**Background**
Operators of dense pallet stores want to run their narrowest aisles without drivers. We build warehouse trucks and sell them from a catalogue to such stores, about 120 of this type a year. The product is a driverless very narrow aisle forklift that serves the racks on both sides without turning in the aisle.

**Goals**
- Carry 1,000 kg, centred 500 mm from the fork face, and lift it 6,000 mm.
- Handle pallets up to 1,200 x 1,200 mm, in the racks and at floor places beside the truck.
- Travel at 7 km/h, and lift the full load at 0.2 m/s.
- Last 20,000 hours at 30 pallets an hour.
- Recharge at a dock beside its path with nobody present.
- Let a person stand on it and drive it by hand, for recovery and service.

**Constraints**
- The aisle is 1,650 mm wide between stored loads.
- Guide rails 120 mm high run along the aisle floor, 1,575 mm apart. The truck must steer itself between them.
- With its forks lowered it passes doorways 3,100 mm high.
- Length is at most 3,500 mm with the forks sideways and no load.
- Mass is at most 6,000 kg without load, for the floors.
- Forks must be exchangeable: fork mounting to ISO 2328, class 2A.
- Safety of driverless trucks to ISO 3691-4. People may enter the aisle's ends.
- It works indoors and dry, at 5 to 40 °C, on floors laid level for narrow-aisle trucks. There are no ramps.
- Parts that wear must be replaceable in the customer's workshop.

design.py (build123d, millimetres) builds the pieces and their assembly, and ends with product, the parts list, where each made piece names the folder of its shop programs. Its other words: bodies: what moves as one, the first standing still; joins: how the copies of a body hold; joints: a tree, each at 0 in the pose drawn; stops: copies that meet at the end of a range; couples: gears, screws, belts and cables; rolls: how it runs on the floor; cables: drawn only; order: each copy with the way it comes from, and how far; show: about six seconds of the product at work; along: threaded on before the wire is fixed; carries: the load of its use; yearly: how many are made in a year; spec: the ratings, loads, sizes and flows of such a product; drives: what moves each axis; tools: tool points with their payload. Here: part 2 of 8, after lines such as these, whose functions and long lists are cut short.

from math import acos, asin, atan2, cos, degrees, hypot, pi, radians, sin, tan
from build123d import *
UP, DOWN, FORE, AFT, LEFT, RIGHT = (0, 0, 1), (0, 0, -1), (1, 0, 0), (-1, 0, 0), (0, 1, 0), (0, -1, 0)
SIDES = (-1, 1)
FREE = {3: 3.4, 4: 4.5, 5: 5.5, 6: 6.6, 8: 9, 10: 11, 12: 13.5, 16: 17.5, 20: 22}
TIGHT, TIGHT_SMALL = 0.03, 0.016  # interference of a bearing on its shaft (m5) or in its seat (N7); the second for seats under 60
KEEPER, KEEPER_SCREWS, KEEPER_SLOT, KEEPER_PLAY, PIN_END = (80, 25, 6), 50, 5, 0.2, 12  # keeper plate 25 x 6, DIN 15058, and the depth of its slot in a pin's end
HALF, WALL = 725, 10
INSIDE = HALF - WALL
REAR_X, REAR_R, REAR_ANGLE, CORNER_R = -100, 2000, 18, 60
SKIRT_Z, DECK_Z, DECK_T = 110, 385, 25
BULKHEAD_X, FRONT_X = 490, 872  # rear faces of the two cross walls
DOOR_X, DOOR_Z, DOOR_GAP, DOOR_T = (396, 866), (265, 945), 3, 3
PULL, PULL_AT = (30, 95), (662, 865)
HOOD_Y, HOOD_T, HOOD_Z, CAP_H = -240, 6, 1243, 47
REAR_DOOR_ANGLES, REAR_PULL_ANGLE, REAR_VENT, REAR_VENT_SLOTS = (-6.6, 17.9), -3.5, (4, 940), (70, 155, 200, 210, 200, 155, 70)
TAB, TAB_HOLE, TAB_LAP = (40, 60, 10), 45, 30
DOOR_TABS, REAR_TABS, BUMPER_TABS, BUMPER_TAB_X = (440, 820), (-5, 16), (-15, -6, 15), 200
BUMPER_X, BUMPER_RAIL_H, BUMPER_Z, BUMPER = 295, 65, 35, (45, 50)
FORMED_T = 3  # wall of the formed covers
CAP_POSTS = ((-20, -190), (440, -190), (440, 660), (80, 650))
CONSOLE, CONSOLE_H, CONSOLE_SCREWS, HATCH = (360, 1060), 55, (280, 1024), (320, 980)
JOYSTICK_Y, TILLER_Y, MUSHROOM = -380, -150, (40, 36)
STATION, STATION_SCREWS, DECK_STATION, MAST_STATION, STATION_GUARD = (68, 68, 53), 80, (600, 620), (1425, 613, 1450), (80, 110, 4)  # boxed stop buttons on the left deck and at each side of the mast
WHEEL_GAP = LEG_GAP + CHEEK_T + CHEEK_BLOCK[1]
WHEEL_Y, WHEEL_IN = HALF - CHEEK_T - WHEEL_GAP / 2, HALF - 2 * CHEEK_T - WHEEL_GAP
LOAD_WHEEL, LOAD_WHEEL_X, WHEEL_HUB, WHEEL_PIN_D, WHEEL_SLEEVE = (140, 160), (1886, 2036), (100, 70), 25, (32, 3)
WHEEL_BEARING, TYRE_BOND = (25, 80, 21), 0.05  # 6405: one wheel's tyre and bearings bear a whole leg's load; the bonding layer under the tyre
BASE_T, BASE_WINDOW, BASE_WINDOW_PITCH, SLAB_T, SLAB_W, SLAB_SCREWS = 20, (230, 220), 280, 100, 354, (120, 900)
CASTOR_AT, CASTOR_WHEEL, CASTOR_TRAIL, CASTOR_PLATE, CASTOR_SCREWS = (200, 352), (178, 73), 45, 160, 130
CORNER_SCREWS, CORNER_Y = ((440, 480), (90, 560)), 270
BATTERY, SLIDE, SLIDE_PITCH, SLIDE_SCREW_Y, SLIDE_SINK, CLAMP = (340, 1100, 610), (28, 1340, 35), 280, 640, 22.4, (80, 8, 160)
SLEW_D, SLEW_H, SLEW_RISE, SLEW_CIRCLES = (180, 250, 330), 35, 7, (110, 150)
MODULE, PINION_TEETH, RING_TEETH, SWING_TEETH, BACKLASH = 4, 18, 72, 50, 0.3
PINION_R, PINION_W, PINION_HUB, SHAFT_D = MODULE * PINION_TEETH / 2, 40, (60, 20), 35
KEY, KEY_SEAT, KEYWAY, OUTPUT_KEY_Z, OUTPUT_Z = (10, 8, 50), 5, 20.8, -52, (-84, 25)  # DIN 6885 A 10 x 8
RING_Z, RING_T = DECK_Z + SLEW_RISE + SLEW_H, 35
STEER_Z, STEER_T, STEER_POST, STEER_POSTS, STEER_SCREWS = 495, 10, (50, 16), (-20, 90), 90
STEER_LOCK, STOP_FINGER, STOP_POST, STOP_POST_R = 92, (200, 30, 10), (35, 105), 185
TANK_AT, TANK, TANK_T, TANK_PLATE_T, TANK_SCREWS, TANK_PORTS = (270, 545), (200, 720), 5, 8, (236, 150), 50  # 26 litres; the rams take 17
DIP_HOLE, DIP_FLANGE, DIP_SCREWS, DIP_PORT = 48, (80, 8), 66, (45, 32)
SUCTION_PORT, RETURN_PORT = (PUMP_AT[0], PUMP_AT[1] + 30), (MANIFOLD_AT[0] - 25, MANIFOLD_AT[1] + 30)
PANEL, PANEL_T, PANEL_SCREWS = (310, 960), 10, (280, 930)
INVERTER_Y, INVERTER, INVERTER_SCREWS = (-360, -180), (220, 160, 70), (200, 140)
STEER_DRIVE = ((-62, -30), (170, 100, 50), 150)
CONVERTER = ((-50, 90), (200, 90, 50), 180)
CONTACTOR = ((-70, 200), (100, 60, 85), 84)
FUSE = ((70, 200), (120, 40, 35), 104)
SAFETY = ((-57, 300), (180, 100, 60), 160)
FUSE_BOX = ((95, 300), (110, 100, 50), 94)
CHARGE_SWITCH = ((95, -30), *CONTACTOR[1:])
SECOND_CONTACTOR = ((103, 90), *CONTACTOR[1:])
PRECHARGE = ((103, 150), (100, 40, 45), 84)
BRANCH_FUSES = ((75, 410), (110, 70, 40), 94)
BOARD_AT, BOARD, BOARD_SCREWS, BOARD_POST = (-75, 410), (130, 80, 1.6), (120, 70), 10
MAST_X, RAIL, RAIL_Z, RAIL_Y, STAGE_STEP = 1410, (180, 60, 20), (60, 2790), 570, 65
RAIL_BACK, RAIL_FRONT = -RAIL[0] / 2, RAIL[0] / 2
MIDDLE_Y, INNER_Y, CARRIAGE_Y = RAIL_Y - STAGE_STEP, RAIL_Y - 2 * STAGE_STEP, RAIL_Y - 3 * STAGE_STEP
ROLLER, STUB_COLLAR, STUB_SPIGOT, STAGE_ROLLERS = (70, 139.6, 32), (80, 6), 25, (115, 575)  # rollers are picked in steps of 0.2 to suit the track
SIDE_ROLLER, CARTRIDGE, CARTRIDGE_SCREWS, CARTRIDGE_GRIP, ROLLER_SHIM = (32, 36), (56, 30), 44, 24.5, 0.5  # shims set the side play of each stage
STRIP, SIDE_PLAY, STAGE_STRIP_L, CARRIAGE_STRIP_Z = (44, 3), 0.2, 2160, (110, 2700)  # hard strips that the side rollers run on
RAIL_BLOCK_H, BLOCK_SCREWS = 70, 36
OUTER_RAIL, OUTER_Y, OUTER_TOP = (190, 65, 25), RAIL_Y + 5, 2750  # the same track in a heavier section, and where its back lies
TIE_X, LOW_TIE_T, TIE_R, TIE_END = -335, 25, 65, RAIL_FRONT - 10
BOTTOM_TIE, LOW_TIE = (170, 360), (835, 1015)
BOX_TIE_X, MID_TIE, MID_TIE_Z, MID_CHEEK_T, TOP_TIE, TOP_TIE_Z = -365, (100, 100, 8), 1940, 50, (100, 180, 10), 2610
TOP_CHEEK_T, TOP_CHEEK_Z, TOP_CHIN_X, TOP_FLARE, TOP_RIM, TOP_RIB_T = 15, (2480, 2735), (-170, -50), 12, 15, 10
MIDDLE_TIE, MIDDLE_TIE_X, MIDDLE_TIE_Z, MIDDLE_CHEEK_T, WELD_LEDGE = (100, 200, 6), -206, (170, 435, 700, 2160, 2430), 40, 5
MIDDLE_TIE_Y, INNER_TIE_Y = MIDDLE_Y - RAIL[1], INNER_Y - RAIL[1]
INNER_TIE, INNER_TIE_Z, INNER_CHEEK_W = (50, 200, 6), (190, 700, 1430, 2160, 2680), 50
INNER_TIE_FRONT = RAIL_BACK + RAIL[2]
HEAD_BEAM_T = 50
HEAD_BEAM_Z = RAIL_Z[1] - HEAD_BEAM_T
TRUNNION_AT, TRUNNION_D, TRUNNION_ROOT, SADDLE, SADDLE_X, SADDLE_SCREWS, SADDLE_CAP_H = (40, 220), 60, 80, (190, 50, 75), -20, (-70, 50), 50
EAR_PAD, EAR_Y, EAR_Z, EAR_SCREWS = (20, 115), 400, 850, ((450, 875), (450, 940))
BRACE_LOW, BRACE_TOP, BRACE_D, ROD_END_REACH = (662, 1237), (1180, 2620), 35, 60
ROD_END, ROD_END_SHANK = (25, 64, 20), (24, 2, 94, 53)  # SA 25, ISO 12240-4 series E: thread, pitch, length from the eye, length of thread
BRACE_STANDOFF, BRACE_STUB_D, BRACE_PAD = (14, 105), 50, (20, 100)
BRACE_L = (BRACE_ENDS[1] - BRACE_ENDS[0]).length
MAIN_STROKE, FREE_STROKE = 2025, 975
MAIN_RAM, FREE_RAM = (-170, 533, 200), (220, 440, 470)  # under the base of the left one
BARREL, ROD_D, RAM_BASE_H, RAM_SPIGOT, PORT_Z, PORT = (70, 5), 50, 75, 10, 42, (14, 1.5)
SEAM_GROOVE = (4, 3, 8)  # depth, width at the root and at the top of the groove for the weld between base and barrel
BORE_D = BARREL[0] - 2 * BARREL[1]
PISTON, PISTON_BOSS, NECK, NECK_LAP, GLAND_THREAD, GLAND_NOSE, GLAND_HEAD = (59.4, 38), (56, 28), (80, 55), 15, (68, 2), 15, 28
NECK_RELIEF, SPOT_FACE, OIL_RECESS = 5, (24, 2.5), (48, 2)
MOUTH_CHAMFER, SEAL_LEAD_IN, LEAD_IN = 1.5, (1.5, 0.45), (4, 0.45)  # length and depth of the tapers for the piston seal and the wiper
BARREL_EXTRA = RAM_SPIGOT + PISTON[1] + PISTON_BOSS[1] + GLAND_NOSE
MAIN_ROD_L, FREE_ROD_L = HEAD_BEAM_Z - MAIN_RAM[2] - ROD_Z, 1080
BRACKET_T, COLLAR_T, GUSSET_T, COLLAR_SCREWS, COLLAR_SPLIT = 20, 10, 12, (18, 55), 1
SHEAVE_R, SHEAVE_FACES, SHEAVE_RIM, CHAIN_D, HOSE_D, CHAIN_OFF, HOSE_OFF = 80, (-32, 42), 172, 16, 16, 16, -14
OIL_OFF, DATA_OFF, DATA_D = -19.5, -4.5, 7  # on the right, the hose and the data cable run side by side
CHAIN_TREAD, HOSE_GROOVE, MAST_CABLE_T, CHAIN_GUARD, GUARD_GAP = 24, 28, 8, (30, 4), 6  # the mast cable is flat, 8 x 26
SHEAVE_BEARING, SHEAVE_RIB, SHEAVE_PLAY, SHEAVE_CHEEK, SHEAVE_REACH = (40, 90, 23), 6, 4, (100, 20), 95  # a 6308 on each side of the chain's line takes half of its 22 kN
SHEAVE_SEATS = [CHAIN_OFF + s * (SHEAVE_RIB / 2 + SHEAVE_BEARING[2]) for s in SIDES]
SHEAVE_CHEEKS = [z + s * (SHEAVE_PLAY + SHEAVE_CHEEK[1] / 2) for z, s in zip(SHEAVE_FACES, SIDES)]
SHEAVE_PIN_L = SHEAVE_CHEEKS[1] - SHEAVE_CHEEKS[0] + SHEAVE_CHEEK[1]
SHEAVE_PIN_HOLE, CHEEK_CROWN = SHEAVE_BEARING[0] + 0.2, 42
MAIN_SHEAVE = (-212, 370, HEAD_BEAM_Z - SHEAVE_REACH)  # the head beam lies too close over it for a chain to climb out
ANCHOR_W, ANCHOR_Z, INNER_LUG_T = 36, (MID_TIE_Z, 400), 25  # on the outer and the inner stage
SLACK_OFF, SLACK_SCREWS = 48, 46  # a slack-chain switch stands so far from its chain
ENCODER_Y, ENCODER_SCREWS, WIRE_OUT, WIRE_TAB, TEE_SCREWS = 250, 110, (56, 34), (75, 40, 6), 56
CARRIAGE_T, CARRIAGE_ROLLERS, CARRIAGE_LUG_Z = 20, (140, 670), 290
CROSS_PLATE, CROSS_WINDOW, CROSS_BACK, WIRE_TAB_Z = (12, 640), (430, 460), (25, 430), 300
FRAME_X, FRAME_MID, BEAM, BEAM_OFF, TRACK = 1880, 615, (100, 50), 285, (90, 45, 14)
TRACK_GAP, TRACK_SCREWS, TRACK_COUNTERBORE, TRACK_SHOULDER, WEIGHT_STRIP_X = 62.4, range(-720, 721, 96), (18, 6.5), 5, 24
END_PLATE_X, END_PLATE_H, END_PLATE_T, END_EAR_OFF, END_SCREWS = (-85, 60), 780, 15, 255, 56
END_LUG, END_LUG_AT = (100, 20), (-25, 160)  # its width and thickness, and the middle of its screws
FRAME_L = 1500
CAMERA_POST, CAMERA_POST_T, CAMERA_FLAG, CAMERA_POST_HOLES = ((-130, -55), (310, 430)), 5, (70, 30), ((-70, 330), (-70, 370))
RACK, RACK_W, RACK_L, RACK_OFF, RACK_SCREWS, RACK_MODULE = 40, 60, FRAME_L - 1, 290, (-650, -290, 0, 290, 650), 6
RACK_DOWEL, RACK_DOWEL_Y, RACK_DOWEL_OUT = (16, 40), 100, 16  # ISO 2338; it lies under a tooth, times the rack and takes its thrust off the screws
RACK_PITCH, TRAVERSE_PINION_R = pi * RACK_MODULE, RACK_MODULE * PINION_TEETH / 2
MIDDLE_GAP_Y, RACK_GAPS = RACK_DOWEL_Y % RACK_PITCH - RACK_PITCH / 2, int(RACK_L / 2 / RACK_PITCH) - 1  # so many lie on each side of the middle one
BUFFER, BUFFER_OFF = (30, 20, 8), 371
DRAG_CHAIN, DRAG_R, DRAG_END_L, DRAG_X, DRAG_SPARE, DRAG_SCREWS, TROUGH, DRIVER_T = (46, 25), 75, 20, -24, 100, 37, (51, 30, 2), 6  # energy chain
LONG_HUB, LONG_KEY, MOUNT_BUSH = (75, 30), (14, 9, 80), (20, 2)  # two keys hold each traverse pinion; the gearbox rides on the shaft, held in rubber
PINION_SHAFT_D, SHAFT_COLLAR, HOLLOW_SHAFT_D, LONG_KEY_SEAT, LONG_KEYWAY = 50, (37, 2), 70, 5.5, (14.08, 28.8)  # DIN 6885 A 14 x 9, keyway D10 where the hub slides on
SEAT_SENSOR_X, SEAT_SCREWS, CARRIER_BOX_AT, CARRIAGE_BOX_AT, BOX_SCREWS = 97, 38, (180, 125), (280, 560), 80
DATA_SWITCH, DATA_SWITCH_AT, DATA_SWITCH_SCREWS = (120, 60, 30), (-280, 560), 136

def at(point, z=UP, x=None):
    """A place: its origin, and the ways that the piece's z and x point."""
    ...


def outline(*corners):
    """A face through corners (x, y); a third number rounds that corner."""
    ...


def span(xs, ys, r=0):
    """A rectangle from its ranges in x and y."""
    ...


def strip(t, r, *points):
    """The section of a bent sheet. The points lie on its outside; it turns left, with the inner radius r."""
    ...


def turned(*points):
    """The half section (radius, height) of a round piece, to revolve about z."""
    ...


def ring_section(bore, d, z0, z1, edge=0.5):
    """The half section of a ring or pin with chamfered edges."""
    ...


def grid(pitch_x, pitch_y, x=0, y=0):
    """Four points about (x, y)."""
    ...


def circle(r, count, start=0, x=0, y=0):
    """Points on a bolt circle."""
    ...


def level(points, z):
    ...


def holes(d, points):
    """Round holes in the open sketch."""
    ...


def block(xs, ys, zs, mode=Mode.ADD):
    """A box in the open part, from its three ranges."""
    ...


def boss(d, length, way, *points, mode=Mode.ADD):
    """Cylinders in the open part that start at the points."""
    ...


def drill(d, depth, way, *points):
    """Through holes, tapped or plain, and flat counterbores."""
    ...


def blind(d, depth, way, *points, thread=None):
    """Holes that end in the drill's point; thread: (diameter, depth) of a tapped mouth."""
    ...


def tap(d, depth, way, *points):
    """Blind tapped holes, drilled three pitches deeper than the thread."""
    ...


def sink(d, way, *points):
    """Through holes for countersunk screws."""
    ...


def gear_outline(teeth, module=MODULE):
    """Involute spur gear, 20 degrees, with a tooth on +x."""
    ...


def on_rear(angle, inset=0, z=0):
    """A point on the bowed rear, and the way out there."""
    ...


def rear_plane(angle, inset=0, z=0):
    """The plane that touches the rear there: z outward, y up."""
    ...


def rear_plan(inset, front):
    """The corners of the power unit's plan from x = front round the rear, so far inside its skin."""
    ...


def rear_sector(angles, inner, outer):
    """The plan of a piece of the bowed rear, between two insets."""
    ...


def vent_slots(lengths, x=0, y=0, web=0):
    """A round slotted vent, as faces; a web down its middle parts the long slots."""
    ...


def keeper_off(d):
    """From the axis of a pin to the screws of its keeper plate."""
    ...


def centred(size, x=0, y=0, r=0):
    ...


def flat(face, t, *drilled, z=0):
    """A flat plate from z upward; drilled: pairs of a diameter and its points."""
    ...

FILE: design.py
def make_corner_slab():
    """Ballast and spacer between a castor and the deck."""
    with BuildPart() as part:
        with BuildSketch():
            add(outline((60, CORNER_Y), (BULKHEAD_X - 15, CORNER_Y), (BULKHEAD_X - 15, INSIDE - 20), (90, INSIDE - 20), (60, INSIDE - 130)))
            holes(FREE[12], grid(CASTOR_SCREWS, CASTOR_SCREWS, *CASTOR_AT))
            holes(FREE[16], CORNER_SCREWS)
        extrude(amount=SLAB_T / 2, both=True)
    return part.part


def make_battery_slide():
    with BuildPart() as part:
        extrude(centred(SLIDE[:2]), SLIDE[2])
        with Locations(*[(0, s * SLIDE_SCREW_Y, SLIDE[2]) for s in SIDES]):
            CounterSinkHole(FREE[10] / 2, SLIDE_SINK / 2, counter_sink_angle=90)
    return part.part


def make_battery_clamp():
    leg, wall, length = CLAMP
    with BuildPart() as part:
        extrude(Plane.YZ * outline((0, 0), (leg, 0), (leg, wall), (wall, wall), (wall, leg), (0, leg)), length / 2, both=True)
        drill(FREE[10], wall, UP, *[(s * (length - 50) / 2, 50, 0) for s in SIDES])
        drill(FREE[10], wall, LEFT, (0, 0, 60))
    return part.part


DOOR_SCREW_Z = (DOOR_Z[0] + TAB_HOLE - TAB_LAP, DOOR_Z[1] - TAB_HOLE + TAB_LAP)
REAR_SCREW_Z = (DECK_Z + TAB_HOLE, HOOD_Z - HOOD_T - TAB_HOLE)
BUMPER_SCREW_Z = SKIRT_Z + TAB_LAP - TAB_HOLE


def make_battery_door():
    with BuildPart() as part:
        with BuildSketch(Plane.XZ):
            add(span((DOOR_X[0] + DOOR_GAP, DOOR_X[1] - DOOR_GAP), (DOOR_Z[0] + DOOR_GAP, DOOR_Z[1] - DOOR_GAP), 5))
            add(centred(PULL, *PULL_AT, 4), mode=Mode.SUBTRACT)
            holes(FREE[6], [(x, z) for x in DOOR_TABS for z in DOOR_SCREW_Z])
        extrude(amount=DOOR_T / 2, both=True)
    return part.part


def make_rear_door():
    with BuildPart() as part:
        extrude(Pos(0, 0, DECK_Z + DOOR_GAP) * rear_sector(REAR_DOOR_ANGLES, DOOR_T, 0), HOOD_Z - DECK_Z - DOOR_GAP, dir=UP)
        extrude([rear_plane(REAR_VENT[0], 0, REAR_VENT[1]) * slot for slot in vent_slots(REAR_VENT_SLOTS)], 2 * WALL, both=True, mode=Mode.SUBTRACT)
        extrude(rear_plane(REAR_PULL_ANGLE, 0, PULL_AT[1] + 35) * centred(PULL, r=4), WALL, both=True, mode=Mode.SUBTRACT)
        for angle in REAR_TABS:
            drill(FREE[6], 2 * WALL, on_rear(angle)[1], *[on_rear(angle, WALL, z)[0] for z in REAR_SCREW_Z])
    return part.part


def bumper_band(inner, outer):
    return outline(*rear_plan(outer, BUMPER_X), *rear_plan(inner, BUMPER_X)[::-1])


def make_bumper_rail():
    with BuildPart() as part:
        extrude(Pos(0, 0, SKIRT_Z - 1) * bumper_band(WALL, 0), -BUMPER_RAIL_H)
        for s in SIDES:
            drill(FREE[6], 3 * WALL, (0, s, 0), (BUMPER_TAB_X, s * (INSIDE - WALL), BUMPER_SCREW_Z))
        for angle in BUMPER_TABS:
            drill(FREE[6], 3 * WALL, on_rear(angle)[1], on_rear(angle, 2 * WALL, BUMPER_SCREW_Z)[0])
    return part.part


def hood_cap_body(inset):
    """The hood cap's outside, or with inset = its wall, the former that it is drawn over."""
    first, last, r = degrees(asin(HOOD_Y / REAR_R)), 16, 25
    apex = on_rear((first + last) / 2, REAR_R - REAR_R / cos(radians(last - first) / 2))[0]
    a, b = on_rear(first)[0], on_rear(last)[0]
    with BuildPart() as part:
        with BuildSketch():
            add(outline((BULKHEAD_X - 1, HOOD_Y, r), (a.X, HOOD_Y, r), (apex.X, apex.Y, REAR_R - 300), (b.X, b.Y, 100), (60, INSIDE - 2, 40), (BULKHEAD_X - 1, INSIDE - 2, r)))
            if inset:
                offset(amount=-inset)
        extrude(amount=CAP_H - inset, dir=UP, taper=5)
        fillet(part.edges().group_by(Axis.Z)[-1], 12 - inset)
    return part.part


def make_hood_cap():
    with BuildPart() as part:
        add(hood_cap_body(0))
        add(hood_cap_body(FORMED_T), mode=Mode.SUBTRACT)
        split(bisect_by=Plane.XY.offset(0.5))  # trimmed to stand clear of the hood
        drill(FREE[6], CAP_H, UP, *level(CAP_POSTS, 1))
    return part.part


def console_body(inset):
    """The console's outside, or with inset = its wall, the former that it is drawn over."""
    with BuildPart() as part:
        extrude(centred((CONSOLE[0] - 30 - 2 * inset, HATCH[1] + 10 - 2 * inset), r=40 - inset), CONSOLE_H - inset, taper=10)
        fillet(part.edges().group_by(Axis.Z)[-1], 15 - inset)
    return part.part


def make_console():
    with BuildPart() as part:
        extrude(centred(CONSOLE), FORMED_T)
        add(console_body(0))
        add(console_body(FORMED_T), mode=Mode.SUBTRACT)
        drill(FREE[6], FORMED_T, UP, *level(grid(*CONSOLE_SCREWS), 0))
        drill(FREE[5], CONSOLE_H, UP, *[(s * 30, y, 1) for y in (JOYSTICK_Y, TILLER_Y) for s in SIDES])
        drill(16, CONSOLE_H, UP, (0, JOYSTICK_Y, 1), (0, TILLER_Y, 1))
    return part.part


# Load wheels, steering, tank and controller panel

def make_wheel_hub():
    half, r, seat, depth = LOAD_WHEEL[1] / 2, WHEEL_HUB[0] / 2, (WHEEL_BEARING[1] - TIGHT_SMALL) / 2, WHEEL_BEARING[2]
    end = ((WHEEL_HUB[1] / 2, half - depth), (seat, half - depth), (seat, half - 0.5), (seat + 0.5, half), (r - 1, half), (r, half - 1))
    with BuildPart() as part:
        revolve(turned(*end, *[(x, -z) for x, z in end[::-1]]))
    return part.part


def kept_pin(d, length):
    """It lies in two cheeks from z = 0 upward; a slot in its free end, toward +y, takes the keeper plate."""
    with BuildPart() as part:
        revolve(ring_section(0, d - 0.02, -PIN_END, length, 1))
        block((-d, d), (d / 2 - KEEPER_SLOT, d), (-KEEPER[2] - KEEPER_PLAY, KEEPER_PLAY), Mode.SUBTRACT)
    return part.part


def make_wheel_pin():
    return kept_pin(WHEEL_PIN_D, HALF - WHEEL_IN)


def make_keeper_plate():
    """It holds a wheel pin or a sheave pin against sliding and turning."""
    return flat(centred(KEEPER[:2], r=2), KEEPER[2], (FREE[10], [(s * KEEPER_SCREWS / 2, 0) for s in SIDES]))


def spacer(bore, d, length):
    with BuildPart() as part:
        revolve(turned((bore / 2, 0), (d / 2, 0), (d / 2, length - 0.3), (d / 2 - 0.3, length), (bore / 2 + 0.3, length), (bore / 2, length - 0.3)))
    return part.part


def make_wheel_spacer():
    return spacer(WHEEL_PIN_D + 0.2, WHEEL_SLEEVE[0], (WHEEL_GAP - LOAD_WHEEL[1]) / 2 - 0.05)


def make_wheel_sleeve():
    """It keeps the two inner rings apart."""
    return tube(*WHEEL_SLEEVE, LOAD_WHEEL[1] - 2 * WHEEL_BEARING[2])


def make_ring_gear():
    with BuildPart() as part:
        with BuildSketch():
            add(gear_outline(RING_TEETH))
            holes(SLEW_D[0], [(0, 0)])
            holes(FREE[10], circle(SLEW_CIRCLES[0], 8, 22.5))
        extrude(amount=RING_T)
    return part.part


def pinion(module, width, hub, bore, keyway, *sides):
    top = width + hub[1]
    with BuildPart() as part:
        extrude(gear_outline(PINION_TEETH, module), width, dir=UP)
        boss(*hub, UP, (0, 0, width))
        drill(bore, top, UP, (0, 0, 0))
        for s in sides:
            block((0, s * keyway[1]), (-keyway[0] / 2, keyway[0] / 2), (0, top), Mode.SUBTRACT)
    return part.part


def make_pinion():
    """It serves steering and fork swing. Their torque reverses, so its keyway is JS9."""
    with BuildPart() as part:
        add(pinion(MODULE, PINION_W, PINION_HUB, SHAFT_D, (KEY[0], KEYWAY), 1))
        drill(8, PINION_HUB[0] / 2, AFT, (0, 0, PINION_W + PINION_HUB[1] / 2))
    return part.part


def make_traverse_pinion():
    """The two work against each other to hold the load's roll moment. Their teeth are induction hardened to 52 HRC."""
    with BuildPart() as part:
        add(pinion(RACK_MODULE, RACK_W, LONG_HUB, PINION_SHAFT_D, LONG_KEYWAY, *SIDES))  # the flanks are crowned by 0.1 for the arm's lean, and drawn straight
        drill(8, LONG_HUB[0] / 2, AFT, (0, 0, RACK_W + LONG_HUB[1] / 2))
    return part.part


def make_stop_finger():
    """It lies under two of the traction motor's screws, and ends the steering against the stop posts."""
    length, width, t = STOP_FINGER
    half = ((82, 58, 2), (125, 58, 10), (165, width / 2, 10), (length, width / 2, 4))
    return flat(outline(*half, *[(x, -y, r) for x, y, r in half[::-1]]), t, (SLEW_D[0] + 2, [(0, 0)]), (FREE[10], circle(SLEW_CIRCLES[0], 8, 22.5)[::7]))


def make_stop_post():
    return make_round(*STOP_POST)


def make_steering_plate():
    return flat(span((-65, 62), (-118, 118), 10), STEER_T, (76, [(0, 0)]), (8, grid(STEER_SCREWS, STEER_SCREWS)), (FREE[16], [(STEER_POSTS[0], s * STEER_POSTS[1]) for s in SIDES]))


def tube(d, wall, length):
    with BuildPart() as part:
        with BuildSketch():
            Circle(d / 2)
            Circle(d / 2 - wall, mode=Mode.SUBTRACT)
        extrude(amount=length)
    return part.part


def make_steering_post():
    return tube(*STEER_POST, STEER_Z - DECK_Z)


def box_section(w, h, wall):
    with BuildSketch() as sketch:
        RectangleRounded(w, h, 2 * wall)
        RectangleRounded(w - 2 * wall, h - 2 * wall, wall, mode=Mode.SUBTRACT)
    return sketch.sketch


def make_tank_shell():
    with BuildPart() as part:
        extrude(box_section(TANK[0], TANK[0], TANK_T), TANK[1])
    return part.part


def make_tank_base():
    return flat(centred((TANK_SCREWS[0] + 24, TANK[0] + 16), r=10), TANK_PLATE_T, (FREE[8], grid(*TANK_SCREWS)))


DIP_WAYS = [Vector(x - TANK_AT[0] - s * TANK_PORTS, y - TANK_AT[1] + TANK_PORTS).normalized() for s, (x, y) in zip(SIDES, (RETURN_PORT, SUCTION_PORT))]
DIP_AT = [at((s * TANK_PORTS, -TANK_PORTS, TANK_PLATE_T), UP, way) for s, way in zip(SIDES, DIP_WAYS)]
DIP_SCREW_AT = [place * Pos(0, s * DIP_SCREWS / 2, 0) for place in DIP_AT for s in SIDES]


def make_tank_top():
    """Openings: return filter, suction pipe and filler."""
    return flat(centred((TANK[0] + 10, TANK[0] + 10), r=12), TANK_PLATE_T, *[(d, [tuple(p.position)[:2] for p in places]) for d, places in ((DIP_HOLE, DIP_AT), (6, DIP_SCREW_AT))], (24, [(0, TANK_PORTS)]))


def unit_screws(unit):
    (x, y), _, pitch = unit
    return [(x + s * pitch / 2, y) for s in SIDES]


UNIT_SCREWS = [p for y in INVERTER_Y for p in grid(*INVERTER_SCREWS, 0, y)] + [p for unit in (STEER_DRIVE, CONVERTER, CONTACTOR, FUSE, SAFETY, FUSE_BOX, CHARGE_SWITCH, SECOND_CONTACTOR, BRANCH_FUSES, PRECHARGE) for p in unit_screws(unit)]


def make_panel():
    return flat(centred(PANEL, r=10), PANEL_T, (FREE[6], grid(*PANEL_SCREWS)), (5, UNIT_SCREWS), (3, grid(*BOARD_SCREWS, *BOARD_AT)))


def make_output_board():
    """Four low-side switches: horn, fans, green lamp and red lamp."""
    return flat(centred(BOARD[:2], r=2), BOARD[2], (3.2, grid(*BOARD_SCREWS)))


# Mast: x from the middle of the rails, z from the floor

def channel(w, h, wall):
    """A channel's section: its back on y = 0, its flanges toward +y."""
    return outline((-w / 2, 0), (w / 2, 0), (w / 2, h), (w / 2 - wall, h), (w / 2 - wall, wall), (wall - w / 2, wall), (wall - w / 2, h), (-w / 2, h))


def rail(section, top):
    """Both flanges are drilled for the block in its top, so that it serves either side."""
    w, h, wall = section
    with BuildPart() as part:
        extrude(channel(*section), top - RAIL_Z[0])
        drill(FREE[12], w, FORE, *[(-w / 2, (h + wall) / 2, top - RAIL_Z[0] - RAIL_BLOCK_H / 2 + s * BLOCK_SCREWS / 2) for s in SIDES])
    return part.part


def make_outer_rail():
    return rail(OUTER_RAIL, OUTER_TOP)


def make_stage_rail():
    with BuildPart() as part:
        add(rail(RAIL, RAIL_Z[1]))
        drill(STUB_SPIGOT, RAIL[2], LEFT, *[(0, 0, z - RAIL_Z[0]) for z in STAGE_ROLLERS])
    return part.part


def wear_strip(length):
    return flat(span((0, length), (-STRIP[0] / 2, STRIP[0] / 2)), STRIP[1])


def make_stage_strip():
    return wear_strip(STAGE_STRIP_L)


def make_carriage_strip():
    return wear_strip(CARRIAGE_STRIP_Z[1] - CARRIAGE_STRIP_Z[0])


def make_weight_strip():
    return wear_strip(FRAME_L)


TRACK_HALF, TRACK_DEPTH = RAIL_FRONT - RAIL[2], RAIL[1] - RAIL[2]
CARTRIDGE_HOLES = [(0, s * CARTRIDGE_SCREWS / 2) for s in SIDES]


def make_stop_block():
    """It shuts the top of a rail, so that no roller can leave it; z = 0 lies on the web."""
    with BuildPart() as part:
        block((1 - TRACK_HALF, TRACK_HALF), (-RAIL_BLOCK_H / 2, RAIL_BLOCK_H / 2), (0, TRACK_DEPTH))
        tap(12, 24, AFT, *[(TRACK_HALF, s * BLOCK_SCREWS / 2, TRACK_DEPTH / 2) for s in SIDES])
    return part.part

def cartridge_pocket():
    drill(CARTRIDGE[0], TRACK_DEPTH, UP, (0, 0, STUB_COLLAR[1]))
    drill(4, STUB_COLLAR[1], UP, *level(CARTRIDGE_HOLES, 0))


def make_roller_block():
    """A stop block with the upper side roller of the next stage: the lower the lift, the further it stands from the lower one."""
    with BuildPart() as part:
        add(make_stop_block())
        cartridge_pocket()
    return part.part


def bent_tie(heights):
    """A cross tie that wraps round the back of the outer stage."""
    y = OUTER_Y + LOW_TIE_T
    with BuildPart() as part:
        extrude(Pos(0, 0, heights[0]) * strip(LOW_TIE_T, TIE_R, (TIE_END, y), (TIE_X, y), (TIE_X, -y), (TIE_END, -y)), heights[1] - heights[0])
    return part.part


def bar(xs, half, zs):
    """Flat bar, centred on y = 0."""
    with BuildPart() as part:
        block(xs, (-half, half), zs)
    return part.part


def make_bottom_tie():
    with BuildPart() as part:
        add(bent_tie(BOTTOM_TIE))
        drill(TRUNNION_ROOT / 2 + 0.5, 2 * HALF, LEFT, (TRUNNION_AT[0], -HALF, TRUNNION_AT[1]))
        drill(6, LOW_TIE_T, FORE, *[(TIE_X, y + s * pitch / 2, sum(BOTTOM_TIE) / 2) for y, pitch in ((0, TEE_SCREWS), (ENCODER_Y, ENCODER_SCREWS)) for s in SIDES])
    return part.part


def make_low_tie():
    with BuildPart() as part:
        add(bent_tie(LOW_TIE))
        drill(16, LOW_TIE_T, FORE, *[(TIE_X, s * y, z) for s in SIDES for y, z in EAR_SCREWS])
    return part.part


def box_tie(section, half):
    """Box section along z, about its middle."""
    with BuildPart() as part:
        extrude(box_section(*section), half, both=True)
    return part.part


def make_mid_tie():
    x = MAIN_SHEAVE[0] - SHEAVE_R - SLACK_OFF - BOX_TIE_X
    with BuildPart() as part:
        add(box_tie(MID_TIE, OUTER_Y))
        drill(5, MID_TIE[2], LEFT, *[(x, -MID_TIE[1] / 2, s * (MAIN_SHEAVE[1] + CHAIN_OFF) + k * SLACK_SCREWS / 2) for s, k in grid(2, 2)])
    return part.part


def make_mid_cheek():
    with BuildPart() as part:
        add(bar((BOX_TIE_X - MID_TIE[0] / 2 - WELD_LEDGE, TIE_END), MID_CHEEK_T / 2, (-MID_TIE[1] / 2, MID_TIE[1] / 2)))
        tap(10, 18, DOWN, *[(MAIN_RAM[0] + s * x, 0, MID_TIE[1] / 2) for s in SIDES for x in COLLAR_SCREWS])
    return part.part


def flare(x):
    """Each side of the mast's crown is a wedge-shaped box of web, cheek and two ribs: its inner width at x."""
    return (TIE_END - x) * tan(radians(TOP_FLARE))


def crown_side(stretch):
    """The outline of web and cheek, from their front edge."""
    back, low, high = BOX_TIE_X - TOP_TIE[0] / 2 - TOP_RIM, TOP_TIE_Z - TOP_TIE[1] / 2 - TOP_RIM, TOP_TIE_Z + TOP_TIE[1] / 2 + TOP_RIM
    corners = ((back, low, 30), (TOP_CHIN_X[0], low, 20), (TOP_CHIN_X[1], TOP_CHEEK_Z[0], 20), (TIE_END, TOP_CHEEK_Z[0], 0), (TIE_END, TOP_CHEEK_Z[1], 30), (back, high, 30))
    return outline(*[((x - TIE_END) * stretch, z, r) for x, z, r in corners])


STUB_X = BRACE_TOP[0] - MAST_X - TIE_END


def make_top_web():
    with BuildPart() as part:
        with BuildSketch(Plane.XZ):
            add(crown_side(1))
            add(centred((TOP_TIE[0] + 0.4, TOP_TIE[1] + 0.4), BOX_TIE_X - TIE_END, TOP_TIE_Z + 0.2, 2 * TOP_TIE[2]), mode=Mode.SUBTRACT)
            holes(STUB_SPIGOT + 0.3, [(STUB_X, BRACE_TOP[1])])
        extrude(amount=TOP_CHEEK_T / 2, both=True)
    return part.part


def make_top_cheek():
    stretch = 1 / cos(radians(TOP_FLARE))
    skew = TOP_CHEEK_T * tan(radians(TOP_FLARE))
    with BuildPart() as part:
        with BuildSketch(Plane.XZ):
            add(crown_side(stretch))
            with Locations((STUB_X * stretch - skew / 2, BRACE_TOP[1])):
                SlotOverall(BRACE_STUB_D * stretch + skew + 1, BRACE_STUB_D + 0.3, mode=Mode.SUBTRACT)
        extrude(amount=TOP_CHEEK_T / 2, both=True)
    return part.part


def make_top_rib():
    back = BOX_TIE_X + TOP_TIE[0] / 2
    return flat(outline((back, 0), (0, 0), (0, flare(0)), (back, flare(back))), TOP_RIB_T, z=-TOP_RIB_T / 2)


TOP_TIE_HALF = OUTER_Y + TOP_CHEEK_T + flare(BOX_TIE_X)


def make_top_tie():
    """It runs through both webs to the cheeks."""
    return mitred(box_section(*TOP_TIE), 2 * TOP_TIE_HALF, TOP_FLARE, -TOP_FLARE)


TRUNNION_Y = OUTER_Y + LOW_TIE_T


def make_trunnion():
    """Its shoulder stands 2 off the saddle."""
    spigot, root, r = TRUNNION_ROOT / 4, TRUNNION_ROOT / 2, TRUNNION_D / 2 - 0.05
    shoulder, length = HALF - SADDLE[1] - 2 - TRUNNION_Y, HALF - TRUNNION_Y
    with BuildPart() as part:
        revolve(turned((0, 1 - LOW_TIE_T), (spigot - 1, 1 - LOW_TIE_T), (spigot, 2 - LOW_TIE_T), (spigot, 0), (root, 0), (root, shoulder - 1), (root - 1, shoulder), (r, shoulder), (r, length - 2), (r - 2, length), (0, length)))
    return part.part


BRACKET_IN = MIDDLE_TIE_Y + MIDDLE_CHEEK_T + 2.5 - MAIN_RAM[1]  # the middle stage passes inside it
COLLAR_HOLES = [(x, OUTER_Y + MID_CHEEK_T / 2 - MAIN_RAM[1]) for x in COLLAR_SCREWS]


def make_main_foot():
    """It lies in the corner between an outer rail and the bottom tie, about the ram's axis."""
    inner, outer, rail = BRACKET_IN, OUTER_Y - MAIN_RAM[1], -OUTER_RAIL[0] / 2 - MAIN_RAM[0]
    return flat(outline((-55, inner, 20), (rail - 25, inner), (rail, inner + 30), (rail, outer), (-55, outer)), BRACKET_T, (FREE[12], [(0, 0)]), z=-BRACKET_T / 2)


def make_main_collar():
    """Half of a split collar, about the ram's axis. The ram is stood against one and closed in by the other, so that its seam passes no hole."""
    outer, end = OUTER_Y + MID_CHEEK_T - WELD_LEDGE - MAIN_RAM[1], COLLAR_SCREWS[1] + 15
    face = outline((COLLAR_SPLIT, BRACKET_IN), (45, BRACKET_IN, 30), (end, 40, 20), (end, outer, 8), (COLLAR_SPLIT, outer))
    return flat(face, COLLAR_T, (BARREL[0] + 0.5, [(0, 0)]), (FREE[10], COLLAR_HOLES), z=-COLLAR_T / 2)


def make_station_guard():
    """It stands out from an outer rail's back, carries a boxed stop button and shields its side; the button's back is x = 0."""
    width, height, t = STATION_GUARD
    with BuildPart() as part:
        extrude(strip(t, t, (OUTER_RAIL[0] / 2 + MAST_X - MAST_STATION[0], width), (-t, width), (-t, 0)), height / 2, both=True)
        drill(4, t, AFT, *[(0, MAST_STATION[1] - OUTER_Y, s * STATION_SCREWS / 2) for s in SIDES])
    return part.part


def anchor_lug(reach, root, t):
    """Chain anchor, about the chain, with an open fork that the hose or cable is laid into; its root lies so far toward -x, and y runs outward."""
    half, eye, jaw = ANCHOR_W / 2, HOSE_OFF - CHAIN_OFF, HOSE_D / 2 + 0.5
    mouth, throat = eye - HOSE_GROOVE / 2, eye + HOSE_GROOVE / 2
    return flat(outline((-reach, mouth), (-jaw, mouth), (-jaw, throat, 4), (jaw, throat, 4), (jaw, mouth), (half, mouth), (half, half, 10), (-reach, root)), t, (FREE[16], [(0, 0)]), z=-t / 2)


def make_outer_lug():
    return anchor_lug(MAIN_SHEAVE[0] - SHEAVE_R - BOX_TIE_X - MID_TIE[0] / 2, ANCHOR_W, BRACKET_T)


def make_inner_lug():
    return anchor_lug(RAIL_BACK - MAIN_SHEAVE[0] - SHEAVE_R, INNER_Y - WELD_LEDGE - MAIN_SHEAVE[1] - CHAIN_OFF, INNER_LUG_T)


def make_middle_tie():
    return box_tie(MIDDLE_TIE, MIDDLE_TIE_Y)


def middle_cheek(top):
    return bar((MIDDLE_TIE_X - MIDDLE_TIE[0] / 2 - WELD_LEDGE, RAIL_BACK), MIDDLE_CHEEK_T / 2, (-MIDDLE_TIE[1] / 2, top))


def make_middle_cheek():
    return middle_cheek(MIDDLE_TIE[1] / 2)


def make_head_cheek():
    """It joins a rail, the highest tie and the head beam."""
    return middle_cheek(HEAD_BEAM_Z - MIDDLE_TIE_Z[-1])


def make_head_beam():
    """Top of the middle stage: the main rams push it, and it carries their sheaves."""
    back, front, end, flange = MAIN_SHEAVE[0] - 55, MAIN_RAM[0] + 40, MAIN_RAM[1] + 30, MIDDLE_Y - WELD_LEDGE
    half = ((back, flange - 10), (MAIN_RAM[0] - 30, end), (MAIN_RAM[0] + 30, end), (RAIL_BACK - 10, flange), (RAIL_BACK, flange), (RAIL_BACK, MIDDLE_TIE_Y), (front, MIDDLE_TIE_Y), (front - 25, MIDDLE_TIE_Y - 25))
    return flat(outline(*half, *[(x, -y) for x, y in half[::-1]]), HEAD_BEAM_T, (FREE[12], [(MAIN_RAM[0], s * MAIN_RAM[1]) for s in SIDES]))


def make_inner_tie():
    return box_tie(INNER_TIE, INNER_TIE_Y)


def make_inner_foot_tie():
    with BuildPart() as part:
        add(make_inner_tie())
        drill(6, INNER_TIE[2], AFT, *[(INNER_TIE[0] / 2, 0, y + s * pitch / 2) for y, pitch in ((0, TEE_SCREWS), (ENCODER_Y, ENCODER_SCREWS)) for s in SIDES])
    return part.part


def make_inner_cheek():
    """It thickens a rail's rear flange to the depth of a tie."""
    return bar((INNER_TIE_FRONT - INNER_TIE[0], RAIL_BACK), INNER_CHEEK_W / 2, (-INNER_TIE[1] / 2, INNER_TIE[1] / 2))


def make_wire_tab():
    """A height encoder's wire is hooked into it, at x = 0."""
    length, width, t = WIRE_TAB
    root = CROSS_BACK[0] - INNER_TIE_FRONT - WIRE_OUT[1]
    return flat(span((root - length, root), (-width / 2, width / 2), 2), t, (t, [(0, 0)]))


def free_bracket(d, *more):
    """It stands out from an inner rail's front flange, about the ram's axis, with a window for the mast cable; y runs outward."""
    root, inner = RAIL_FRONT - FREE_RAM[0], CARRIAGE_Y + 7 - FREE_RAM[1]
    with BuildSketch() as sketch:
        add(outline((root, inner), (54, inner, 30), (54, 54, 30), (root + 35, 54, 10), (root + 12, -3), (root, -3)))
        add(centred((BRACKET_T, HOSE_GROOVE), -SHEAVE_R, HOSE_OFF, 4), mode=Mode.SUBTRACT)
    return flat(sketch.sketch, BRACKET_T, (d, [(0, 0)]), *more, z=-BRACKET_T / 2)


def make_free_foot():
    return free_bracket(FREE[12])


def make_free_collar():
    """It holds the ram by its neck, so that the seam at the base passes with room to spare."""
    return free_bracket(NECK[0] + 1, (FREE[16], [(-SHEAVE_R, CHAIN_OFF)]))


def make_gusset():
    return flat(outline((0, 0), (0, -160), (20, -160), (150, -20), (150, 0)), GUSSET_T, z=-GUSSET_T / 2)


def make_roller_stub():
    r, (collar, collar_h), spigot = (ROLLER[0] + TIGHT) / 2, STUB_COLLAR, STUB_SPIGOT / 2 - 0.05
    top = collar_h + ROLLER[2]
    with BuildPart() as part:
        revolve(turned((0, -18), (spigot - 1, -18), (spigot, -17), (spigot, 0), (collar / 2, 0), (collar / 2, collar_h), (r, collar_h), (r, top - 1), (r - 1, top), (0, top)))
        cartridge_pocket()
    return part.part


def make_roller_shim():
    return flat(Face(Wire.make_circle(CARTRIDGE[0] / 2 - 0.5)), ROLLER_SHIM, (FREE[4], CARTRIDGE_HOLES))


def make_brace():
    """Its length is set in half turns of a rod end, and locked by the nuts."""
    length, (d, pitch, _, _) = round(BRACE_L - 2 * ROD_END_REACH), ROD_END_SHANK
    with BuildPart() as part:
        Cylinder(BRACE_D / 2, length)
        for s in SIDES:
            blind(d - pitch, 45 + 3 * pitch, (0, 0, -s), (0, 0, s * length / 2), thread=(d, 45))
    return part.part


# Single-acting rams and sheaves

PORT_X = BARREL[0] / 2 - SPOT_FACE[1]


def make_ram_base():
    """Its spigot backs a single-bevel weld through the barrel's whole wall. The recess lets the oil under a piston that rests on it; the fitting seals on the spot face."""
    r, spigot, top, (depth, root, mouth) = BARREL[0] / 2, BORE_D / 2 - 0.15, RAM_BASE_H + RAM_SPIGOT, SEAM_GROOVE
    with BuildPart() as part:
        revolve(turned((0, 0), (r - 1, 0), (r, 1), (r, RAM_BASE_H - mouth), (r - depth, RAM_BASE_H - root), (r - depth, RAM_BASE_H), (spigot, RAM_BASE_H), (spigot, top - 1), (spigot - 1, top), (0, top)))
        tap(12, 18, UP, (0, 0, 0))
        drill(*OIL_RECESS, DOWN, (0, 0, top))
        drill(8, top - PORT_Z, DOWN, (0, 0, top))
        drill(*SPOT_FACE, AFT, (r, 0, PORT_Z))
        blind(PORT[0] - PORT[1], PORT_X + 6, AFT, (PORT_X, 0, PORT_Z), thread=(PORT[0], 15))
    return part.part


def barrel(stroke):
    """Honed tube. Its mouth is chamfered, and a flat taper leads the piston seal's lip from the chamfer into the bore."""
    bore, r, top, (length, depth) = BORE_D / 2, BARREL[0] / 2, stroke + BARREL_EXTRA, SEAL_LEAD_IN
    foot, meet = top - MOUTH_CHAMFER, depth / (1 - depth / length)
    with BuildPart() as part:
        revolve(turned((bore, 0), (r, 0), (r, top), (bore + MOUTH_CHAMFER, top), (bore + meet, foot + meet), (bore, foot - length)))
    return part.part


def make_main_cylinder_barrel():
    return barrel(MAIN_STROKE)


def make_free_cylinder_barrel():
    return barrel(FREE_STROKE)


def make_ram_neck():
    """Welded over the barrel's mouth (z = 0), and threaded for the gland."""
    r, lap, major, top = NECK[0] / 2, BARREL[0] / 2 + 0.1, GLAND_THREAD[0] / 2, NECK[1] - NECK_LAP
    with BuildPart() as part:
        revolve(turned((lap, -NECK_LAP), (r - 1, -NECK_LAP), (r, 1 - NECK_LAP), (r, top - 0.5), (r - 0.5, top),
                       (major + 0.5, top), (major + 0.5, top - NECK_RELIEF), (major, top - NECK_RELIEF), (major, 0), (lap, 0)))
    return part.part


GLAND_TOP = NECK[1] - NECK_LAP + GLAND_HEAD
WIPER, WIPER_SQUEEZE, PISTON_SEAL, PISTON_STUD, SPANNER_PINS = (58, 6), 1.2, (50, 8), (20, 25), 5
PISTON_PILOT, GUIDE_BAND, GUIDE_BAND_Z = (25, 10), (57, 15), 19
PILOT_DEPTH, ROD_THREAD_L = PISTON_PILOT[1] + 1, PISTON_STUD[1] + 5


def make_gland():
    rod, nose, thread, r, seat = ROD_D / 2 + 0.05, BORE_D / 2 - 0.1, GLAND_THREAD[0] / 2, NECK[0] / 2, NECK[1] - NECK_LAP
    with BuildPart() as part:
        revolve(turned((rod, -GLAND_NOSE), (nose - 0.5, -GLAND_NOSE), (nose, 0.5 - GLAND_NOSE), (nose, 3), (thread - 1.5, 3), (thread, 4.5), (thread, seat), (r, seat), (r, GLAND_TOP - 1), (r - 1, GLAND_TOP),
                       (WIPER[0] / 2, GLAND_TOP), (WIPER[0] / 2, GLAND_TOP - WIPER[1]), (rod, GLAND_TOP - WIPER[1])))
        revolve(Plane.XZ * span((thread - 1.6, r), (seat - 5, seat)), mode=Mode.SUBTRACT)
        blind(SPANNER_PINS, 6, DOWN, *[(0, s * 35, GLAND_TOP) for s in SIDES])
        drill(3, r, AFT, (r, 0, seat + 10))  # it vents the room above the piston
    return part.part


def ram_rod(length):
    """The piston's pilot centres in its foot; its head has a lead-in for the wiper."""
    r, pilot = ROD_D / 2, PISTON_PILOT[0]
    with BuildPart() as part:
        revolve(turned((0, 0.5), (pilot / 2, 0.5), (pilot / 2 + 0.5, 0), (r, 0), (r, length - LEAD_IN[0]), (r - LEAD_IN[1], length), (0, length)))
        blind(pilot, PILOT_DEPTH, UP, (0, 0, 0))
        tap(PISTON_STUD[0], ROD_THREAD_L, UP, (0, 0, PILOT_DEPTH))
        tap(12, 28, DOWN, (0, 0, length))
    return part.part


def make_main_cylinder_rod():
    return ram_rod(MAIN_ROD_L)


def make_free_cylinder_rod():
    return ram_rod(FREE_ROD_L)


STUD_Z = PISTON[1] + PISTON_BOSS[1] + PISTON_PILOT[1]


def make_piston():
    """Its stud is screwed into the rod. It ends the stroke against the base and, by a neck that keeps the two guides apart, against the gland."""
    r, h, neck, top = PISTON[0] / 2, PISTON[1], PISTON_BOSS[0] / 2, PISTON[1] + PISTON_BOSS[1]
    pilot, stud, end = PISTON_PILOT[0] / 2 - 0.02, PISTON_STUD[0] / 2, STUD_Z + PISTON_STUD[1]
    with BuildPart() as part:
        revolve(turned((0, 0), (r - 1, 0), (r, 1), (r, h - 0.5), (r - 0.5, h), (neck, h), (neck, top), (pilot, top), (pilot, STUD_Z - 0.5), (pilot - 0.5, STUD_Z), (stud, STUD_Z), (stud, end - 1.5), (stud - 1.5, end), (0, end)))
        revolve(Plane.XZ * span((PISTON_SEAL[0] / 2, r), (4.9, 5.1 + PISTON_SEAL[1])), mode=Mode.SUBTRACT)
        revolve(Plane.XZ * span((GUIDE_BAND[0] / 2, r), (GUIDE_BAND_Z - 0.1, GUIDE_BAND_Z + GUIDE_BAND[1] + 0.1)), mode=Mode.SUBTRACT)
        revolve(Plane.XZ * span((stud - 1.8, stud), (STUD_Z, STUD_Z + 5)), mode=Mode.SUBTRACT)
        blind(SPANNER_PINS, 6, UP, *[(0, s * 17, 0) for s in SIDES])
    return part.part


def make_ram_head():
    with BuildPart() as part:
        extrude(centred((SHEAVE_CHEEK[0] + 10, SHEAVE_PIN_L + 10), 0, sum(SHEAVE_CHEEKS) / 2, 8), BRACKET_T)
        sink(12, DOWN, (0, 0, BRACKET_T))
    return part.part


def make_sheave_cheek():
    """About the sheave's axis z; its root lies toward -y."""
    half, t = SHEAVE_CHEEK[0] / 2, SHEAVE_CHEEK[1]
    with BuildPart() as part:
        with BuildSketch():
            add(outline((-half, -SHEAVE_REACH), (half, -SHEAVE_REACH), (half, CHEEK_CROWN, 30), (-half, CHEEK_CROWN, 30)))
            holes(SHEAVE_PIN_HOLE, [(0, 0)])
            holes(10, [(s * KEEPER_SCREWS / 2, -keeper_off(SHEAVE_BEARING[0])) for s in SIDES])
        extrude(amount=t / 2, both=True)
    return part.part


def make_chain_guard():
    """A hoop on the cheeks of a free-lift sheave, which keeps a slack chain on its tread. The key for the head screw passes its hole."""
    width, t = CHAIN_GUARD
    inner, outer, top = SHEAVE_CHEEKS[0] - t / 2, SHEAVE_CHEEKS[1] + t / 2, SHEAVE_RIM / 2 + GUARD_GAP + t
    with BuildPart() as part:
        extrude(Plane.YZ * strip(t, 2 * t, (outer, CHEEK_CROWN), (outer, top), (inner, top), (inner, CHEEK_CROWN)), width / 2, both=True)
        drill(14, t, DOWN, (0, 0, top))
    return part.part


def grooved_sheave(*grooves):
    """A tread for the leaf chain midway between the bearings; beside it, grooves (middle, width, thickness of what runs there)."""
    (low, high), r, seat = SHEAVE_FACES, SHEAVE_RIM / 2, (SHEAVE_BEARING[1] - TIGHT) / 2
    a, b = CHAIN_OFF - SHEAVE_RIB / 2, CHAIN_OFF + SHEAVE_RIB / 2
    with BuildPart() as part:
        revolve(turned((seat - 5, b), (seat, b), (seat, high - 0.5), (seat + 0.5, high), (r - 1, high), (r, high - 1), (r, low + 1), (r - 1, low),
                       (seat + 1, low), (seat + 0.5, low + 0.5), (seat + 0.5, SHEAVE_SEATS[0] - 1), (seat, SHEAVE_SEATS[0]), (seat, a), (seat - 5, a)))
        for middle, width, d in ((CHAIN_OFF, CHAIN_TREAD, CHAIN_D), *grooves):
            revolve(Plane.XZ * span((SHEAVE_R - d / 2, r), (middle - width / 2, middle + width / 2)), mode=Mode.SUBTRACT)
    return part.part


def make_sheave():
    """On the left, with the flat mast cable."""
    return grooved_sheave((HOSE_OFF, HOSE_GROOVE, MAST_CABLE_T))


def make_hose_sheave():
    """On the right, with the hose and the data cable."""
    return grooved_sheave((OIL_OFF, HOSE_D + 1, HOSE_D), (DATA_OFF, DATA_D + 1, DATA_D))


def make_sheave_pin():
    return kept_pin(SHEAVE_BEARING[0], SHEAVE_PIN_L)


def sheave_ring(length):
    return spacer(SHEAVE_PIN_HOLE, 50, length)


def make_sheave_spacer():
    return sheave_ring(SHEAVE_PLAY - 0.05)


def make_long_spacer():
    """It reaches under the cable's groove to the inner bearing."""
    return sheave_ring(SHEAVE_SEATS[0] - SHEAVE_FACES[0] + SHEAVE_PLAY - 0.05)


def make_sheave_sleeve():
    """It keeps the two inner rings apart."""
    return sheave_ring(SHEAVE_RIB)


# Carriage and traverse frame: z from the underside of the forks

FRAME_BACK = FRAME_X - BEAM[0] / 2 - MAST_X
LUG_X = FREE_RAM[0] + SHEAVE_R


def make_carriage_plate():
    low, high = FRAME_MID - BEAM_OFF - 60, FRAME_MID + BEAM_OFF + 60
    with BuildPart() as part:
        with BuildSketch(Plane.XZ):
            add(outline((-60, CARRIAGE_ROLLERS[0] - 50, 40), (90, CARRIAGE_ROLLERS[0] - 50, 40), (LUG_X - 40, low, 40), (FRAME_BACK, low), (FRAME_BACK, high), (LUG_X, high, 40), (60, CARRIAGE_ROLLERS[1] + 100, 40), (-60, CARRIAGE_ROLLERS[1] + 60, 40)))
            add(span((110, LUG_X + 35), (390, 740), 40), mode=Mode.SUBTRACT)
            holes(STUB_SPIGOT + 0.2, [(0, z) for z in CARRIAGE_ROLLERS])
        extrude(amount=CARRIAGE_T / 2, both=True)
    return part.part


def cross_plate(*drilled):
    """Two of them close the carriage to a box, which carries the moment of a load that is reached out sideways."""
    with BuildPart() as part:
        with BuildSketch(Plane.YZ):
            Rectangle(2 * (CARRIAGE_Y - CARRIAGE_T), CROSS_PLATE[1])
            RectangleRounded(*CROSS_WINDOW, 60, mode=Mode.SUBTRACT)
            for d, points in drilled:
                holes(d, points)
        extrude(amount=CROSS_PLATE[0])
    return part.part


def make_carriage_back():
    return cross_plate()


def make_carriage_front():
    """The heads of the rack screws lie in its holes."""
    ears = [(y, z - FRAME_MID + s * pitch / 2) for (y, z), pitch in ((CARRIAGE_BOX_AT, BOX_SCREWS), (DATA_SWITCH_AT, DATA_SWITCH_SCREWS)) for s in SIDES]
    return cross_plate((20, [(y, s * RACK_OFF) for y in RACK_SCREWS[1:-1] for s in SIDES]), (4, ears))


def make_carriage_lug():
    """Anchor of a free-lift chain and seat of its slack switch, about the chain, with an open slot for the mast cable; y runs outward."""
    root, half, eye = CARRIAGE_Y - FREE_RAM[1] - CHAIN_OFF, ANCHOR_W / 2, HOSE_OFF - CHAIN_OFF
    a, b = eye + HOSE_GROOVE / 2, eye - HOSE_GROOVE / 2
    return flat(outline((-half, root), (110, root), (SLACK_OFF + 17, 33, 5), (-half, 33, 15), (-half, a), (MAST_CABLE_T, a, 6), (MAST_CABLE_T, b, 6), (-half, b)), BRACKET_T,
                (FREE[16], [(0, 0)]), (5, [(SLACK_OFF, s * SLACK_SCREWS / 2) for s in SIDES]), z=-BRACKET_T / 2)


def make_traverse_beam():
    """The shoulder of its milled seat takes the rollers' thrust off the track's screws: it lies behind the lower track and ahead of the upper one."""
    with BuildPart() as part:
        Box(BEAM[0], FRAME_L, BEAM[1])
        block((-BEAM[0] / 2, -TRACK[0] / 2), (-FRAME_L / 2, FRAME_L / 2), (-BEAM[1] / 2 - TRACK_SHOULDER, 0))
        drill(FREE[10], BEAM[0], FORE, *[(-BEAM[0] / 2, y, BEAM_OFF - RACK_OFF) for y in RACK_SCREWS])
        for s in SIDES:
            tap(12, 28, (0, -s, 0), *[(x, s * FRAME_L / 2, 0) for x in (-END_SCREWS / 2, END_SCREWS / 2)])
            blind(RACK_DOWEL[0], RACK_DOWEL[1] - RACK_DOWEL_OUT + 1, (-s, 0, 0), (s * BEAM[0] / 2, RACK_DOWEL_Y, BEAM_OFF - RACK_OFF))  # in both faces, so that it serves above and below
        tap(10, 20, UP, *[(0, y, -BEAM[1] / 2) for y in TRACK_SCREWS])
        tap(4, 10, DOWN, *[(DRAG_X + s * DRAG_SCREWS / 2, -DRAG_SPARE - DRAG_END_L / 2, BEAM[1] / 2) for s in SIDES])
    return part.part


def make_traverse_track():
    """A channel with hardened and ground flanges, screwed on so that it can be renewed."""
    with BuildPart() as part:
        extrude(channel(*TRACK), FRAME_L / 2, both=True)
        extrude(span((-TRACK_GAP / 2, TRACK_GAP / 2), (TRACK[2], TRACK[1])), FRAME_L / 2, both=True, mode=Mode.SUBTRACT)
        for d, depth in ((FREE[10], TRACK[2]), TRACK_COUNTERBORE):
            drill(d, depth, RIGHT, *[(0, TRACK[2], z) for z in TRACK_SCREWS])
    return part.part


def make_rack():
    """About its pitch line, teeth toward +x; they are induction hardened to 50 HRC, and greased."""
    m, slope = RACK_MODULE, tan(radians(20))
    gap = [(x, way * (RACK_PITCH / 4 + BACKLASH / 2 + x * slope)) for way, x in ((-1, m), (-1, -1.25 * m), (1, -1.25 * m), (1, m))]
    teeth = [(x, MIDDLE_GAP_Y + y + k * RACK_PITCH) for k in range(-RACK_GAPS, RACK_GAPS + 1) for x, y in gap]
    with BuildPart() as part:
        extrude(outline((m - RACK, -RACK_L / 2), (m, -RACK_L / 2), *teeth, (m, RACK_L / 2), (m - RACK, RACK_L / 2)), RACK_W / 2, both=True)
        tap(10, 13, FORE, *[(m - RACK, y, 0) for y in RACK_SCREWS])
        blind(RACK_DOWEL[0], RACK_DOWEL_OUT + 1, FORE, (m - RACK, RACK_DOWEL_Y, 0))
    return part.part


END_LUG_HOLES = [(END_LUG_AT[0] + s * END_SCREWS / 2, END_LUG_AT[1]) for s in SIDES]
END_HOLES = grid(END_SCREWS, 2 * BEAM_OFF) + END_LUG_HOLES


def end_plate(side):
    """Its ears back up the racks; its screws lie flush, for they pass the stored loads."""
    (back, front), ear = END_PLATE_X, BEAM[0] / 2 + RACK
    half = ((back, END_PLATE_H / 2, 10), (ear, END_PLATE_H / 2, 10), (ear, END_EAR_OFF, 5), (front, END_EAR_OFF, 10))
    with BuildPart() as part:
        with BuildSketch(Plane.XZ):
            add(outline(*half, *[(x, -z, r) for x, z, r in half[::-1]]))
            holes(BUFFER[2], [(0, s * BUFFER_OFF) for s in SIDES])
            holes(6, CAMERA_POST_HOLES)
        extrude(amount=END_PLATE_T / 2, both=True)
        sink(12, (0, -side, 0), *[(x, side * END_PLATE_T / 2, z) for x, z in END_HOLES])
    return part.part


def make_end_plate():
    return end_plate(-1)


def make_left_end_plate():
    return end_plate(1)
